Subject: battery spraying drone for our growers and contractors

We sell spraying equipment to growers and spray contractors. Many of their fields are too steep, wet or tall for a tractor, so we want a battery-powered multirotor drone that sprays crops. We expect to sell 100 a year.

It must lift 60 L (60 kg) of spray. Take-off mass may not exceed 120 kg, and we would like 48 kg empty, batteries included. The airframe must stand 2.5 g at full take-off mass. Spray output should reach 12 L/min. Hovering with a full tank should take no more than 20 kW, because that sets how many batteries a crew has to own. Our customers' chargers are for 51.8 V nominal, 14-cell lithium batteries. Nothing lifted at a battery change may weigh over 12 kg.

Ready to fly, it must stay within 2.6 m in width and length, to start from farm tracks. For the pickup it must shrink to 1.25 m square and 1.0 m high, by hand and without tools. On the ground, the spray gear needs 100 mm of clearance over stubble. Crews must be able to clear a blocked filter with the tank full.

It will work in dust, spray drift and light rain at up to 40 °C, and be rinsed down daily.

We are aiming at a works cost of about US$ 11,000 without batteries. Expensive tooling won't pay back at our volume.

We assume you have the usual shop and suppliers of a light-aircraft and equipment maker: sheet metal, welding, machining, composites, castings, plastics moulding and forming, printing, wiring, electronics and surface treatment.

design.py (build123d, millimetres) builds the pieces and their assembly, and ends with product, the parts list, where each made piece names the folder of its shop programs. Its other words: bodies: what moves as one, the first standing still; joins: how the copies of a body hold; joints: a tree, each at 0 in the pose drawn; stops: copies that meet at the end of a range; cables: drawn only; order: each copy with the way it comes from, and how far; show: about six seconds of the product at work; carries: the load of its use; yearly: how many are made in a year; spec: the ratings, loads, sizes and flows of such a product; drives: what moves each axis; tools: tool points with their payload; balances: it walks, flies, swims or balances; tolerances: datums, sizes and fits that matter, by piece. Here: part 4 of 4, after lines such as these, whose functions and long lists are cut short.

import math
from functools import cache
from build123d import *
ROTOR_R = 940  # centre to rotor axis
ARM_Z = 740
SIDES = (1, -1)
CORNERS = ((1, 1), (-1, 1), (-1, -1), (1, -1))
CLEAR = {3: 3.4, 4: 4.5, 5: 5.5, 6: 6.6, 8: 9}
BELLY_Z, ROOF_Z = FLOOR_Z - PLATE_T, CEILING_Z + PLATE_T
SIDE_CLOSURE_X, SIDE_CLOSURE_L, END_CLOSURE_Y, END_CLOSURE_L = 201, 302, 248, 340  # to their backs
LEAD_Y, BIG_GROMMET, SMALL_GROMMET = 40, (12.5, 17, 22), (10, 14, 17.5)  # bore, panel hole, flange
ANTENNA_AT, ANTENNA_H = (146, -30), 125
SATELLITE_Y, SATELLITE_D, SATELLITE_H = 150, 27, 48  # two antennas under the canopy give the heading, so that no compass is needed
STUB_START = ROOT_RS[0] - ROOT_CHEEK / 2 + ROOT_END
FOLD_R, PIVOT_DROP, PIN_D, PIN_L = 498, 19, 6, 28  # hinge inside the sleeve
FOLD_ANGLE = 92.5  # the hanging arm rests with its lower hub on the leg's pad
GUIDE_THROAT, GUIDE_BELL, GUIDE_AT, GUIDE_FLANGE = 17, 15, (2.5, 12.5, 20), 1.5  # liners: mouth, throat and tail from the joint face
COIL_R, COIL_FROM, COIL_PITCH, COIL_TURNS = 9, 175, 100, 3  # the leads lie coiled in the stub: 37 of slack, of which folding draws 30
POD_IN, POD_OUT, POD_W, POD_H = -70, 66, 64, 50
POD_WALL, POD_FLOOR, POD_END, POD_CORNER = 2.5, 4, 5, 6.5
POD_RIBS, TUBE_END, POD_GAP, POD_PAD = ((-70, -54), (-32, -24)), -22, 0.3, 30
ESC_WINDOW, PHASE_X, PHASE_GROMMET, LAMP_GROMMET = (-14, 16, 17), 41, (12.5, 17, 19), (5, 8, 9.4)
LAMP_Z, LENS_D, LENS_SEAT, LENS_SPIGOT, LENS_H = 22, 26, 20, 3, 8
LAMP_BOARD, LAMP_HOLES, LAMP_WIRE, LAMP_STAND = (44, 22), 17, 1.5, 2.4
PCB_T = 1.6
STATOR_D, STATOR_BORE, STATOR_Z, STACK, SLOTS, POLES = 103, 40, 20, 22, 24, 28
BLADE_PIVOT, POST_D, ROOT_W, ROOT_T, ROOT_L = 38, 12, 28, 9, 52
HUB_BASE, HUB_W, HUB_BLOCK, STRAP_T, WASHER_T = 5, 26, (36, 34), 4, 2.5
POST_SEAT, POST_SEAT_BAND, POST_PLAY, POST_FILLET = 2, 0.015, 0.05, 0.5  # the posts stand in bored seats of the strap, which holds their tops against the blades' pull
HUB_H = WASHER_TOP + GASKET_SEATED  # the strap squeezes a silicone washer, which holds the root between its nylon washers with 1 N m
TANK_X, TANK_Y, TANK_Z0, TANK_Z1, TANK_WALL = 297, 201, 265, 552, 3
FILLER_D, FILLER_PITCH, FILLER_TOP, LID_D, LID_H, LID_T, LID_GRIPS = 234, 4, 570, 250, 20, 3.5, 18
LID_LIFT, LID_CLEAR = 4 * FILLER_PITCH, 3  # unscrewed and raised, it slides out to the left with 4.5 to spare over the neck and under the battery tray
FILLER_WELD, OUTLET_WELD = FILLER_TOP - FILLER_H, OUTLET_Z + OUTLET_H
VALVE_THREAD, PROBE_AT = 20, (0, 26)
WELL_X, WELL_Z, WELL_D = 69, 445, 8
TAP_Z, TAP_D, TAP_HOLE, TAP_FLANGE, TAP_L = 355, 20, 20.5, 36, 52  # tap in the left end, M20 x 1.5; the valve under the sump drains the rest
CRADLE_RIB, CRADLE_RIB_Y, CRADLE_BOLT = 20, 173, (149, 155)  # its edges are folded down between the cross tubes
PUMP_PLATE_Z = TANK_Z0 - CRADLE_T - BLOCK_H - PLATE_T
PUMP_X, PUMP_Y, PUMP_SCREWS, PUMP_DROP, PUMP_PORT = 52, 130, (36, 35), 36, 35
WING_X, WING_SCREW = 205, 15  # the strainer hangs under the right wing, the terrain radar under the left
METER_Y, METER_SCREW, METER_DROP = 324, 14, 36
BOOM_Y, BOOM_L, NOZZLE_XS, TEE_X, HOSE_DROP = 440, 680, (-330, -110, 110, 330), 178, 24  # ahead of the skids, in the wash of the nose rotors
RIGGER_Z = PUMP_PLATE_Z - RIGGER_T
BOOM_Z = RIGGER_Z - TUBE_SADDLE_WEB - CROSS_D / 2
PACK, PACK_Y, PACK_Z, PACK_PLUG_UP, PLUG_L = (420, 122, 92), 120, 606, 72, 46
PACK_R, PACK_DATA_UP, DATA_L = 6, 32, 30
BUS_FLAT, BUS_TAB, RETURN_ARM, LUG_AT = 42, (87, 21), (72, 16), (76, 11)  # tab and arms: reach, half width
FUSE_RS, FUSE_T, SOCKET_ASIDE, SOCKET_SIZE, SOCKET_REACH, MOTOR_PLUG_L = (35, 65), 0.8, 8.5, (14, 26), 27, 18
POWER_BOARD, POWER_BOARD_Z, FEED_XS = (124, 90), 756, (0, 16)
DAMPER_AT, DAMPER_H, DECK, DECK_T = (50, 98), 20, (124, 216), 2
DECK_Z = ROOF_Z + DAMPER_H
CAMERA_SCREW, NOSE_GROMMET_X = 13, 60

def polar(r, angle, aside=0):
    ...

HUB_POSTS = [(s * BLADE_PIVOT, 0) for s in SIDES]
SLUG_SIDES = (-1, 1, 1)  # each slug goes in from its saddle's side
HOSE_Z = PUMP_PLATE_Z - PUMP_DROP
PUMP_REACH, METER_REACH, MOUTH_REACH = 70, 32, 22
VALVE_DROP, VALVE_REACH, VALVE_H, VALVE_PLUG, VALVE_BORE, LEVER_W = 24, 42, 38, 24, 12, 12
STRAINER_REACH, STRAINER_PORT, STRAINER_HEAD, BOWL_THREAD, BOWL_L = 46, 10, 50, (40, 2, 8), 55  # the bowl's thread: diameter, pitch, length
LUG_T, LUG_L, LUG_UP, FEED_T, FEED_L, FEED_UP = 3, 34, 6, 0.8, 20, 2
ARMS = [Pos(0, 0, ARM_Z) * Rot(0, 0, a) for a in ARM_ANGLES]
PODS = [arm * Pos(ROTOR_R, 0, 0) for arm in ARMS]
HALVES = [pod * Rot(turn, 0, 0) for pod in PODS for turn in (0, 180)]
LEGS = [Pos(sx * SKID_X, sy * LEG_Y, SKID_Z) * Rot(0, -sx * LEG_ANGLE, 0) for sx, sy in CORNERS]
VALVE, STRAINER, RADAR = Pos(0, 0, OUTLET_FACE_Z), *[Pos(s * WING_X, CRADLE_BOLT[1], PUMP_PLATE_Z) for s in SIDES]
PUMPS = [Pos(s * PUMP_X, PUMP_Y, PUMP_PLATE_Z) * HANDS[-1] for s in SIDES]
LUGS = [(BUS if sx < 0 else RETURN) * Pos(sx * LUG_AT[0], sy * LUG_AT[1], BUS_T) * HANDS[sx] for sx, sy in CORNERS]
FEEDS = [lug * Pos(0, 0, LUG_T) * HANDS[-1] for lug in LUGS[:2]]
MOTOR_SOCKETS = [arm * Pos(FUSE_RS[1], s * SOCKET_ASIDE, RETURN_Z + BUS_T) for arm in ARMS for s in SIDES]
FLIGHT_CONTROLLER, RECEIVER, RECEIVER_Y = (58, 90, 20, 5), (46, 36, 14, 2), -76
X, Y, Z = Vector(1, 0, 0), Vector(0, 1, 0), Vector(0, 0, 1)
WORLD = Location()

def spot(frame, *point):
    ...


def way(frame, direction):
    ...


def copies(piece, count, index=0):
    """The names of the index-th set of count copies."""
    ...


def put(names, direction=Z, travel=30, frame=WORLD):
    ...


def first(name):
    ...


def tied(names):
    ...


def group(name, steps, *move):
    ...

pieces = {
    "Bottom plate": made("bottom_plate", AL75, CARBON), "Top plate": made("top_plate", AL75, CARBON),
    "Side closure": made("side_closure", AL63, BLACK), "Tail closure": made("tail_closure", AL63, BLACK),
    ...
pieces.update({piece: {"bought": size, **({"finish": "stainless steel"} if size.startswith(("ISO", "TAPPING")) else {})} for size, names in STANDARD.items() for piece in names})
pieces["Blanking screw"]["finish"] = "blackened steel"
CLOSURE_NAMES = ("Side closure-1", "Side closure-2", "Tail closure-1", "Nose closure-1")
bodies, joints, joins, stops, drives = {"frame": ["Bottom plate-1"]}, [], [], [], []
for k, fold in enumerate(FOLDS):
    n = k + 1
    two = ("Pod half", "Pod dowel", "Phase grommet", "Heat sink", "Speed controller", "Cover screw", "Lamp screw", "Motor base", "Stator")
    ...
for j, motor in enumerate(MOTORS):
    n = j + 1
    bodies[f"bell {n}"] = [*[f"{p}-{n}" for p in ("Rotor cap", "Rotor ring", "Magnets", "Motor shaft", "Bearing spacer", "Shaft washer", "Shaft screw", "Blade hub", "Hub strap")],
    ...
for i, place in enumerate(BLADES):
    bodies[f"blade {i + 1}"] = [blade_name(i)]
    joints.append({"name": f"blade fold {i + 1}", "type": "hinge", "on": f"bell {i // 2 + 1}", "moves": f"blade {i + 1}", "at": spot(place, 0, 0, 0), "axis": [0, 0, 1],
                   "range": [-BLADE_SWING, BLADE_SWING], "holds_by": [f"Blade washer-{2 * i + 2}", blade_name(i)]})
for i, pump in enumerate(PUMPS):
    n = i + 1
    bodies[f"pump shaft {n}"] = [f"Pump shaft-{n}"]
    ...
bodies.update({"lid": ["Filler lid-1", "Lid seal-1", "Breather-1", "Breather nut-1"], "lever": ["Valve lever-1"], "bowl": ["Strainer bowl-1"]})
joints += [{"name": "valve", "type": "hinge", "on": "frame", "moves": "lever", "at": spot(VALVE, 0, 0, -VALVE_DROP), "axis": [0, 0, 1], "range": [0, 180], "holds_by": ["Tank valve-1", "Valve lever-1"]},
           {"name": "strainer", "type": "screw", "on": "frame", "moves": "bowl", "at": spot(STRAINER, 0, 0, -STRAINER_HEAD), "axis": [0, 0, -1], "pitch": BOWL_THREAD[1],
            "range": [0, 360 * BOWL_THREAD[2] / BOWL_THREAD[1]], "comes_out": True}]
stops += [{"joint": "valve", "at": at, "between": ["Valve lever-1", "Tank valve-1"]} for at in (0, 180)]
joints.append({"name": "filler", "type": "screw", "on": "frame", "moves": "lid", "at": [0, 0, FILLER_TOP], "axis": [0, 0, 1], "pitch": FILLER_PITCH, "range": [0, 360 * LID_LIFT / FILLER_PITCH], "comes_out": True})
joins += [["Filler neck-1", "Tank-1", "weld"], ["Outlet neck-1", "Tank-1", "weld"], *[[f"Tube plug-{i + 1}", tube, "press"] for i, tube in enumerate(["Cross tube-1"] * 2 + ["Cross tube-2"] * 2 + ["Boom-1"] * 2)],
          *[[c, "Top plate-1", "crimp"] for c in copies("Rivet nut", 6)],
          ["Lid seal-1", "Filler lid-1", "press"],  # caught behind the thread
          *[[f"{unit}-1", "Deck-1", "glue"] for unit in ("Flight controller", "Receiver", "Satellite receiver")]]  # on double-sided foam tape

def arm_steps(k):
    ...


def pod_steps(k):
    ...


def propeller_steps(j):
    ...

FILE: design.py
def skid_steps(side):
    steps = [first(f"Skid-{1 + (side < 0)}")]
    for k, (sx, sy) in enumerate(CORNERS):
        if sx == side:
            n, leg = k + 1, LEGS[k]
            steps += [put(f"Skid tee-{n}", Y * sy, 200), put(f"Skid bolt-{n}", X * -sx, 50, leg), put(f"Skid nut-{n}", X * sx, 15, leg), put(f"Skid sleeve-{n}", Y * sy, 150),
                      put(f"Skid cap-{n}", Y * sy, 30), *group(f"leg {n}", [first(f"Leg-{n}"), put(f"Leg pad-{n}", -Z, 300, leg)], Z, 45, leg),
                      put(f"Leg bolt-{n}", Y * sy, 50), put(f"Leg nut-{n}", Y * -sy, 15), *[put(c, Y * sy * side) for c, side in zip(copies("Leg slug", 3, k), SLUG_SIDES)],
                      put([f"Plate bolt-{n}", f"Stay bolt-{n}"], Y * -sy, 55), put([f"Leg saddle-{n + 4}", f"Leg saddle-{n + 8}"], Y * sy, 28), put(f"Leg plate-{n}", Y * sy, 25),
                      put(f"Stay-{n}", Y * sy, 22), put([f"Plate nut-{n}", f"Plate nut-{n + 4}"], Y * sy, 16)]
    return steps


order = skid_steps(1) + group("left gear", skid_steps(-1), -X, 50)
for i, sy in enumerate(SIDES):
    cross = [first(f"Cross tube-{i + 1}"), put(copies("Tube slug", 2, 2 * i), Y * sy), put(copies("Tube slug", 2, 2 * i + 1), Y * -sy),
             put(copies("Cradle block", 2, i), Y * -sy, 10), put(copies("Block bolt", 2, i), Y * sy, 35)]
    order += [put(copies("Cross bolt", 2, i), Y * sy, 75), put(copies("Leg saddle", 2, i), Y * -sy, 48), put(copies("Tube saddle", 2, i), Y * -sy, 45),
              *group(f"cross tube {i + 1}", cross, Y * -sy, 35), put(copies("Cross nut", 2, i), Y * -sy, 15)]
boom = [first("Boom-1"), put("Nozzle-3", X, 250), put("Hose tee-1", X, 200), put("Nozzle-4", X, 40), put("Nozzle-2", -X, 250), put("Hose tee-2", -X, 200), put("Nozzle-1", -X, 40),
        put(copies("Tube slug", 2, 4)), put(copies("Boom bolt", 2), -Z, 45), put(copies("Tube saddle", 2, 2))]
spray = [first("Pump plate-1"), put(["Pump-1", "Pump shaft-1"], -Z), put(["Pump-2", "Pump shaft-2"], -Z), put(["Line strainer-1", "Strainer bowl-1"], -Z), put("Terrain radar-1", -Z),
         put(copies("Pump screw", 12), Z, 15), put(copies("Outrigger", 2), -Z), put(copies("Outrigger bolt", 2), Z, 18), put(copies("Boom nut", 2, 1), -Z, 15), put(copies("Flow meter", 2), -Z),
         put(copies("Meter screw", 4), Z, 12), *group("boom", boom, -Z, 45), put(copies("Boom nut", 2), Z, 15)]
outlet = [first("Outlet cap-1"), put("Outlet seal-1"), put(["Tank valve-1", "Valve lever-1"], -Z, 15), put("Level probe-1", -Z, 65)]
tank = [first("Tank-1"), put("Filler neck-1"), put("Outlet neck-1", -Z), put("Tap washer-1", -X, 10), put("Drain tap-1", -X, 25),
        {"put": ["Tap nut-1"], "path": [[TANK_X - 10, 0, 0], [0, 0, FILLER_TOP - TAP_Z + 30]]},
        put(copies("Well nut", 2), Y, 20), put(copies("Well nut", 2, 1), -Y, 20), *group("outlet", outlet, -Z, 55)]
minus = [first("Return plate-1"), put(["Lug nut-1", "Lug nut-4"], -Z, 8), put(copies("Motor socket", 8), Z, 10), put(copies("Terminal screw", 8), -Z, 14)]
plus = [first("Bus plate-1"), put(["Lug nut-2", "Lug nut-3", *copies("Fuse nut", 8)], -Z, 8)]
bus = [first("Bus carrier-1"), *group("minus", minus, Z, 45), put(copies("Bus screw", 5), Z, 12), *group("plus", plus), put(copies("Bus screw", 8)[5:], Z, 12),
       put(copies("Motor fuse", 8), Z, 20), put(copies("Terminal screw", 24)[8:], Z, 14)]
belly = [first("Bottom plate-1"), *group("bus", bus), put(copies("Carrier screw", 4), -Z, 20), put(copies("Standoff", 4)), put(copies("Standoff screw", 4), -Z, 14),
         put(copies("Pack rail", 2), -Z), put(copies("Rail screw", 6), Z, 15), *[step for k in range(4) for step in arm_steps(k)]]
fittings = [[], [], [put(copies("Corner closure", 2, 1), Y, 20)],
            [put(copies("Corner closure", 2), -Y, 20), put(copies("Cable grommet", 2, 1), Y, 10), put("Camera-1", Y, 10), put(copies("Camera screw", 2), -Y, 14)]]
for k, name in enumerate(CLOSURE_NAMES):
    steps = [first(name), put(copies("Clinch nut", 3, 2 * k), -Z, 8), put(copies("Clinch nut", 3, 2 * k + 1), Z, 8), *fittings[k]]
    belly += [*group(f"closure {k + 1}", steps, Z, 60), put(copies("Closure screw", 3, 2 * k + 1), -Z, 14)]
belly += [put(copies("Tray post", 4), -Z), put(copies("Post screw", 4), Z, 18), put("Battery tray-1", -Z), put(copies("Post screw", 4, 1), -Z, 18)]

roof = [first("Top plate-1"), put(copies("Rivet nut", 6), Z, 12), put(["Radio antenna-1", *copies("Satellite antenna", 2)], Z, 15), put(copies("Antenna nut", 3), -Z, 15)]
order += [put(copies("Cradle", 2), Z, 480), put(copies("Tank key", 4), Z, 10), put(copies("Cradle bolt", 4), Z, 22),
          *group("spray gear", spray, -Z, 25), put(copies("Pump plate bolt", 2), -Z, 22),
          put(copies("Tube plug", 6)[::2], X, 12), put(copies("Tube plug", 6)[1::2], -X, 12), *group("tank", tank, Z, 540), tied(copies("Tank band", 2)),
          put("Obstacle radar-1", Y, 45), put(copies("Radar screw", 2), Y, 20), put(copies("Blanking screw", 2), -Y, 20),
          *[step for n, leg, (_, sy) in zip(range(1, 5), LEGS, CORNERS) for step in (put(f"Leg socket-{n}", Z, 45, leg), put(f"Leg bolt-{n + 4}", Y * sy, 50), put(f"Leg nut-{n + 4}", Y * -sy, 15))],
          *group("belly", belly, Z, 130), put(copies("Socket screw", 16) + copies("Stay screw", 4), Z, 18),
          put(copies("Lug", 4), Z, 10), put(copies("Feed lug", 2), Z, 10), put(copies("Lug bolt", 4), Z, 18),
          *[put(copies("Lead grommet", 2, i) + [f"Cable grommet-{i + 1}"], X * s, 10) for i, s in enumerate(SIDES)],
          *[put(copies("Motor plug", 2, k), X, 20, arm) for k, arm in enumerate(ARMS)], put("Power board-1"), put(copies("Board screw", 4), Z, 15),
          *group("roof", roof), put([c for k in range(4) for c in copies("Closure screw", 3, 2 * k)], Z, 14), put(copies("Root bolt", 16), Z, 22), *[step for k in range(4) for step in pod_steps(k)],
          put(copies("Damper", 4)), put("Deck-1"), put(copies("Damper screw", 4), Z, 14), put(["Flight controller-1", "Receiver-1", "Satellite receiver-1"]),
          put("Canopy gasket-1", Z, 60), put("Canopy-1", Z, 60), put(copies("Canopy screw", 6), Z, 14), *[step for j in range(8) for step in propeller_steps(j)],
          put(copies("Battery pack", 2), X, 450), put(copies("Pack pin", 2), Z, 125), tied(copies("Pack strap", 4) + copies("Arm strap", 4)),
          put([*copies("Minus plug", 2), "Data plug-1"], X, 20), put([*copies("Plus plug", 2), "Data plug-2"], -X, 20),
          {"group": "lid", "steps": [first("Filler lid-1"), put("Lid seal-1", -Z), put("Breather-1", Z, 12), put("Breather nut-1", -Z, 20)]},
          {"put": ["@lid"], "path": [[0, 0, LID_LIFT + LID_CLEAR], [-TANK_X - LID_D, 0, 0]]}]


# Supply rails
#   51.8 V (58.8 charged), 420 A hovering at 115 kg, 920 A peak: both packs in parallel, each by two keyed 500 A plugs (210 A, 460 A peak) and 35 mm2 leads, onto bus and return plate.
#     Each speed controller takes 52 A, 115 A peak, through its own 125 A fuse and 120 A plug by two 8 mm2 leads, and feeds its stator (80 A, 150 A peak) by three 6 mm2 leads.
#     The power board takes 3 A, 6 A peak, by two short 1 mm2 wires, and parts it among six fuses. Each pump has a 5 A fuse, and takes 1.2 A, 2.6 A peak, with its speed command.
#   Four 100 V converters on the power board, each behind its own 1 A fuse and surge diode:
#     5 V, 0.8 A, twice: the flight controller's two inputs, either of which carries it and the satellite receiver.
#     12 V, 0.35 A: the radio link.
#     12 V, 0.65 A: radars and camera; from it 5 V, 50 mA, current-limited, for the flow meters and the level probe.
#   5 V, 120 mA, from each upper speed controller: its pod's lamp board.
# Signals: flight controller to power board by one trunk; from there one lead to each speed controller, pump, sensor and pack. Each antenna has its coaxial lead.
# The motors have neither brake nor encoder. The transmitter disarms the controllers, which also stop without a signal; pulling the pack plugs cuts all power.
# Hoses are listed with the cables; the braid round each arm's bundle, its tie behind the outer guide and the phase leads' bullet plugs are left out

def route(frame, body, *points):
    """Points (x, y, z) of a cable in a frame; three more numbers give its direction there."""
    return [[body, spot(frame, *p[:3])] + ([way(frame, Vector(p[3:]).normalized())] if p[3:] else []) for p in points]


def cable(d, finish, *routes):
    return {"d": d, "finish": finish, "through": [point for r in routes for point in r]}


def loose(d, finish, *points):
    return cable(d, finish, route(WORLD, "frame", *points))


def through_arm(k, y, z):
    """A lead of the bundle: through the root's grommet, coiled along the stub, through both guides, and on to the pod."""
    coil = []
    for quarter in range(1, 4 * COIL_TURNS):
        radius = COIL_R * min(quarter / 2, 1, 2 * COIL_TURNS - quarter / 2)
        dy, dz = polar(radius, 90 * quarter)
        widening = math.copysign(2.5 * COIL_R, 2 * COIL_TURNS - quarter) * (radius < COIL_R)
        coil.append((COIL_FROM + quarter * COIL_PITCH / 4, y + dy, z + dz, COIL_PITCH, *polar(widening, 90 * quarter, 2 * math.pi * radius)))
    straight = lambda *places: [(r, y, z, 1, 0, 0) for r in places]
    return (route(ARMS[k], "frame", *straight(STUB_START - 6, COIL_FROM), *coil, *straight(COIL_FROM + COIL_TURNS * COIL_PITCH, FOLD_R - GUIDE_AT[1]))
            + route(ARMS[k], f"arm {k + 1}", *straight(FOLD_R + GUIDE_AT[1], ROTOR_R + TUBE_END)))


def to_controller(k, side, x, z):
    """The end of a lead, in the pod's window; the upper motor's come in low, under its phase leads."""
    return route(PODS[k], f"arm {k + 1}", (x, side * POD_W / 2, z - 3 - 3 * side, 0, side, 0))


RED_LEAD, BLACK_LEAD, SIGNAL, HOSE = "#b01820 rubber", "black rubber", "#404044 rubber", "#e4e4dc plastic"
BOARD_TOP, (BOARD_X, BOARD_Y) = POWER_BOARD_Z + PCB_T + 2, [v / 2 for v in POWER_BOARD]
SIGNAL_XS, NOSE_PORTS, SIDE_PORTS = (38, 50), (-19.5, -6.5, 6.5, 19.5), (-14, 0, 14)  # sockets along the power board's edges
cables = []
for j, half in enumerate(HALVES):
    k, s, arm = j // 2, (-1) ** j, f"arm {j // 2 + 1}"
    sx, sy = CORNERS[k]
    for finish, z in ((RED_LEAD, 3), (BLACK_LEAD, -3)):
        cables.append(cable(6, finish, route(MOTOR_SOCKETS[j], "frame", (SOCKET_REACH + MOTOR_PLUG_L, 0, SOCKET_SIZE[1] / 2 + 2 * z, 1, 0, 0)), through_arm(k, s * 3, z), to_controller(k, s, 6, 1.2 * z)))
    cables.append(cable(3, SIGNAL, route(WORLD, "frame", (sx * SIGNAL_XS[s * sx * sy < 0], sy * BOARD_Y, BOARD_TOP, 0, sy, 0)), route(ARMS[k], "frame", (112, s * 14, 15), (142, s * 13, 5)),
                        through_arm(k, s * 6.4, 0), to_controller(k, s, -2, 0)))
    for i, finish in enumerate(("#2050c0 rubber", "#e0b020 rubber", "#e07020 rubber")):
        dx, dy = polar(3.4, 30 + 120 * i)
        cables.append(cable(5.5, finish, route(half, arm, (12.5 - 10 * i, POD_W / 2, 10 - 3 * s, 0, -1, 0), *[(PHASE_X + dx, dy, POD_H + z, 0, 0, 1) for z in (-POD_FLOOR - 3, STATOR_Z - 4)])))
for k, pod in enumerate(PODS):
    for finish, y in ((RED_LEAD, -LAMP_WIRE), (BLACK_LEAD, LAMP_WIRE)):
        cables.append(cable(1.6, finish, route(pod, f"arm {k + 1}", (12.5 + y, POD_W / 2, -14, 0, -1, 0), (34, 10 + y, 2), *[(POD_OUT + x, y, LAMP_Z, 1, 0, 0) for x in (-POD_END - 3, LAMP_STAND)])))
PLUG_X, PLUG_Z = PACK[0] / 2 + PLUG_L, PACK_Z + PACK_PLUG_UP
for lug, (sx, sy) in zip(LUGS, CORNERS):
    cables.append(loose(12, RED_LEAD if sx < 0 else BLACK_LEAD, (sx * PLUG_X, sy * PACK_Y, PLUG_Z, sx, 0, 0), (sx * (PLUG_X + 44), sy * (PACK_Y + LEAD_Y) / 2, (PLUG_Z + ARM_Z) / 2, 0, sy * (LEAD_Y - PACK_Y), ARM_Z - PLUG_Z),
                        (sx * (PLUG_X - 6), sy * LEAD_Y, ARM_Z, -sx, 0, 0), (sx * (SIDE_CLOSURE_X - 5), sy * LEAD_Y, ARM_Z, -sx, 0, 0), (*spot(lug, LUG_L, 0, LUG_UP), -sx, 0, 0)))


def down_the_nose(d, start, side, dx, dz, *rest):
    """From the power board through a nose grommet and down ahead of the tank."""
    x, z = side * NOSE_GROMMET_X + dx, ARM_Z + dz
    return loose(d, SIGNAL, *start, (x, END_CLOSURE_Y - 20, z, 0, 1, 0), (x, END_CLOSURE_Y + 5, z, 0, 1, 0), (x, END_CLOSURE_Y + 33 + dz, ARM_Z - 40, 0, 0, -1), (x, 246 + dz, 540, 0, 0, -1), *rest)


nose_port = lambda i: [(NOSE_PORTS[i], BOARD_Y, BOARD_TOP, 0, 1, 0)]
side_port = lambda s, i: [(s * BOARD_X, SIDE_PORTS[i], BOARD_TOP, s, 0, 0), (s * (BOARD_X + 34 - 8 * i), 38, BOARD_TOP + 2, 0, 1, 0), (s * (84 - 8 * i), 90, BOARD_TOP + 2), (s * (72 - 7 * i), 150, ARM_Z + 8)]
METER_X, METER_Z, FEED_Z = CRADLE_BOLT[0], RIGGER_Z - METER_DROP, POWER_BOARD_Z - 8
cables += [loose(2.5, RED_LEAD, (*spot(FEEDS[1], FEED_L, 0, FEED_UP), 1, 0, 0), (FEED_XS[0] - 8, 0, FEED_Z, 1, 0, 0), (FEED_XS[0], 0, POWER_BOARD_Z, 0, 0, 1)),
           loose(2.5, BLACK_LEAD, (*spot(FEEDS[0], FEED_L, 0, FEED_UP), -1, 0, 0), (*spot(FEEDS[0], FEED_L + 8, 0, FEED_UP + 8), 0, 0, 1), (39, LUG_AT[1], FEED_Z, -1, 0, 0),
                 (FEED_XS[1] + 6, 5.3, FEED_Z, -6, -5.3, 0), (FEED_XS[1], 0, POWER_BOARD_Z, 0, 0, 1)),
           loose(16, HOSE, (*spot(VALVE, VALVE_REACH, 0, -VALVE_DROP), 1, 0, 0), (120, 0, HOSE_Z - 10, 1, 0, 0), (*spot(STRAINER, 0, -STRAINER_REACH, -PUMP_DROP), 0, 1, 0))]
for s, pump in zip(SIDES, PUMPS):
    inlet, outlet, mouth = *[spot(pump, x, -PUMP_REACH, -PUMP_DROP) for x in (-PUMP_PORT, PUMP_PORT)], spot(STRAINER, -s * STRAINER_PORT, STRAINER_REACH, -PUMP_DROP)
    cables += [
        loose(8, RED_LEAD if s > 0 else "white rubber", (s * BOARD_X, SIDE_PORTS[0], BOARD_TOP + 1, s, 0, 0), (s * 110, -6, ARM_Z + 19), (s * 180, 0, ARM_Z, s, 0, 0), (s * 215, 0, ARM_Z, s, 0, 0),
              (s * 272, -s * 34, 694, s * 0.3, -s * 0.6, -0.8), (s * 276, -s * 84, 650, 0, -s * 0.9, -0.4), (s * (PACK[0] / 2 + DATA_L), -s * PACK_Y, PACK_Z + PACK_DATA_UP, -s, 0, 0)),
        down_the_nose(4, side_port(s, 2), s, -s * 2, -1.5, (s * 78, 222, 380), (s * 110, 212, 244, 0, 0, -1), (s * 110, 188, 220, 0, -1, 0), (s * 110, 125, 212, 0, -1, 0), (s * (PUMP_X + 28), PUMP_Y - 35, HOSE_Z, -s, 0, 0)),
        down_the_nose(3, side_port(s, 1), s, s * 2, -1.5, (s * 100, 236, 360), (s * 128, 262, 240), (s * 122, METER_Y - 18, METER_Z + 6), (s * (METER_X - 13), METER_Y, METER_Z, s, 0, 0)),
        loose(12, HOSE, (*mouth, 0, 1, 0), ((mouth[0] + inlet[0]) / 2, 272 - 20 * s, HOSE_Z - 30 + 8 * s, -1, 0, 0), (*inlet, 0, -1, 0)),
        loose(8, HOSE, (*outlet, 0, 1, 0), ((outlet[0] + s * METER_X) / 2, 250, HOSE_Z + 4, s * METER_X - outlet[0], 40 - 25 * s, 0), (s * METER_X, METER_Y - METER_REACH, METER_Z, 0, 1, 0)),
        loose(8, HOSE, (s * METER_X, METER_Y + METER_REACH, METER_Z, 0, 1, 0), (s * TEE_X, BOOM_Y - MOUTH_REACH, BOOM_Z - HOSE_DROP, 0, 1, 0))]
for x in NOZZLE_XS:
    tee = math.copysign(TEE_X, x)
    s = math.copysign(1, x - tee)
    cables.append(loose(8, HOSE, (tee + s * MOUTH_REACH, BOOM_Y, BOOM_Z - HOSE_DROP, s, 0, 0), (x - s * MOUTH_REACH, BOOM_Y, BOOM_Z - HOSE_DROP, s, 0, 0)))
DECK_TOP = DECK_Z + DECK_T
cables += [
    down_the_nose(3, nose_port(3), 1, 0, 2.3, (48, 242, 511), (30, TANK_Y + 12, WELL_Z + 35, 0, 0, -1)),
    down_the_nose(3, nose_port(0), -1, -1.7, 2.3, (-112, 244, 360), (-WING_X, 212, 250, 0, 0, -1), (*spot(RADAR, 0, 28, -9), 0, -1, 0)),
    down_the_nose(3, nose_port(1), -1, 1.7, 2.3, (-58, 244, 405, 0, 0, -1), (-12, 228, 305), (0, 212, PUMP_PLATE_Z, 0, 0, -1), (0, 180, HOSE_Z, 0, -1, 0), (0, PROBE_AT[1] + 7, HOSE_Z, 0, -1, 0)),
    loose(3, SIGNAL, *nose_port(2), (0, END_CLOSURE_Y - 20, ARM_Z, 0, 1, 0), (0, END_CLOSURE_Y, ARM_Z, 0, 1, 0)),
    loose(4, SIGNAL, (0, -BOARD_Y, BOARD_TOP, 0, -1, 0), (-16, -62, 768, -1, 0, 0.4), (-44, -42, 777), (-48, -18, DECK_TOP, 0, 0.7, 0.7), (-44, 4, DECK_TOP + 10), (-27, 14, DECK_TOP + 10, 1, 0, 0)),
    loose(3, SIGNAL, (21, -RECEIVER_Y - 7, DECK_TOP + 7, 1, 0, 0), (48, 48, DECK_TOP + 9, 0, -1, 0), (27, 28, DECK_TOP + 10, -1, 0, 0)),
    *[loose(2, SIGNAL, (0, s * SATELLITE_Y, ROOF_Z - 9, 0, 0, -1), (-5, s * (SATELLITE_Y - 6), 751, -5, -s * 6, 0), (-14, s * 120, 762), (-32, s * 88, 764.5), (-66, 8 + s * 72, 774),
            (-74, 7 * s - RECEIVER_Y, DECK_TOP - 3, 0, 0, 1), (-64, 7 * s - RECEIVER_Y, DECK_TOP + 7, 1, 0, 0), (-21, 7 * s - RECEIVER_Y, DECK_TOP + 7, 1, 0, 0)) for s in SIDES],
    loose(3, SIGNAL, (-21, RECEIVER_Y + 7, DECK_TOP + 7, -1, 0, 0), (-48, -48, DECK_TOP + 9, 0, 1, 0), (-27, -28, DECK_TOP + 10, 1, 0, 0)),
    loose(2, SIGNAL, (*ANTENNA_AT, ROOF_Z - 9, 0, 0, -1), (ANTENNA_AT[0] - 9, ANTENNA_AT[1], 750, -1, 0, 0), (90, -25, 758), (58, -14, 776), (48, -20, DECK_TOP, 0, -0.6, 0.8),
          (44, -50, DECK_TOP + 8), (21, RECEIVER_Y + 7, DECK_TOP + 7, -1, 0, 0))]

ALL = range(1, 5)
spinning = lambda turns: {f"rotor {n}": 360 * turns for n in range(1, 9)}
packed = {name: value for joint in joints for name, value in joint.get("after", {}).items()}
product = {
    "name": "Coaxial eight-rotor spraying drone, 60 L",
    "yearly": 100,
    "pieces": pieces, "bodies": bodies, "joins": joins, "joints": joints, "stops": stops, "drives": drives, "cables": cables, "order": order,
    "balances": True,  # it flies
    "tools": [{"on": "Tank-1", "at": [0, 0, (TANK_Z0 + TANK_Z1) / 2], "payload_kg": 60}],
    "carries": [{"on": ["Cradle-1", "Cradle-2"], "newtons": 600}],
    # the strap lies on the hub's block and on its posts, so the step between them is held close on both pieces
    "tolerances": {name: {"general": "ISO 2768-mK", "datums": [[0, HUB_W / 2, z]],
                          "features": [{"at": [x, (POST_D + CLEAR[6]) / 4, z + POST_SEAT], "place": POST_SEAT_BAND} for x, _ in HUB_POSTS]}
                   for name, z in (("Blade hub", HUB_H), ("Hub strap", 0))},
    "show": [{"move": packed, "seconds": 0.8},
             {"move": {f"fold {n}": FOLD_ANGLE for n in ALL}, "seconds": 1},
             {"move": {f"fold {n}": 0 for n in ALL}, "seconds": 1},
             {"move": dict.fromkeys(packed, 0), "seconds": 0.8},
             {"move": spinning(1), "light": True, "seconds": 0.8},
             {"move": {**spinning(7), "pump 1": 2880, "pump 2": 2880}, "seconds": 2.5, "steady": True}],
    "spec": {"grams": 48000, "volts": 51.8, "watts": 20000,
             # the liquid goes on by hose through strainer, pump, meter and tee to the nozzles
             "flows": [{"of": "water", "bar": 0.05, "in": [0, 0, FILLER_WELD], "out": spot(VALVE, s * (VALVE_REACH - 3), 0, -VALVE_DROP), "open": {"valve": 90 - 90 * s}, "shut": {"valve": 90}, "bore": 10} for s in SIDES],
             "loads": [{"on": f"Pod half-{2 * n - 1}", "newtons": 736, "way": [0, 0, 1], "at": spot(pod, 0, 0, POD_H)} for n, pod in zip(ALL, PODS)]},
}
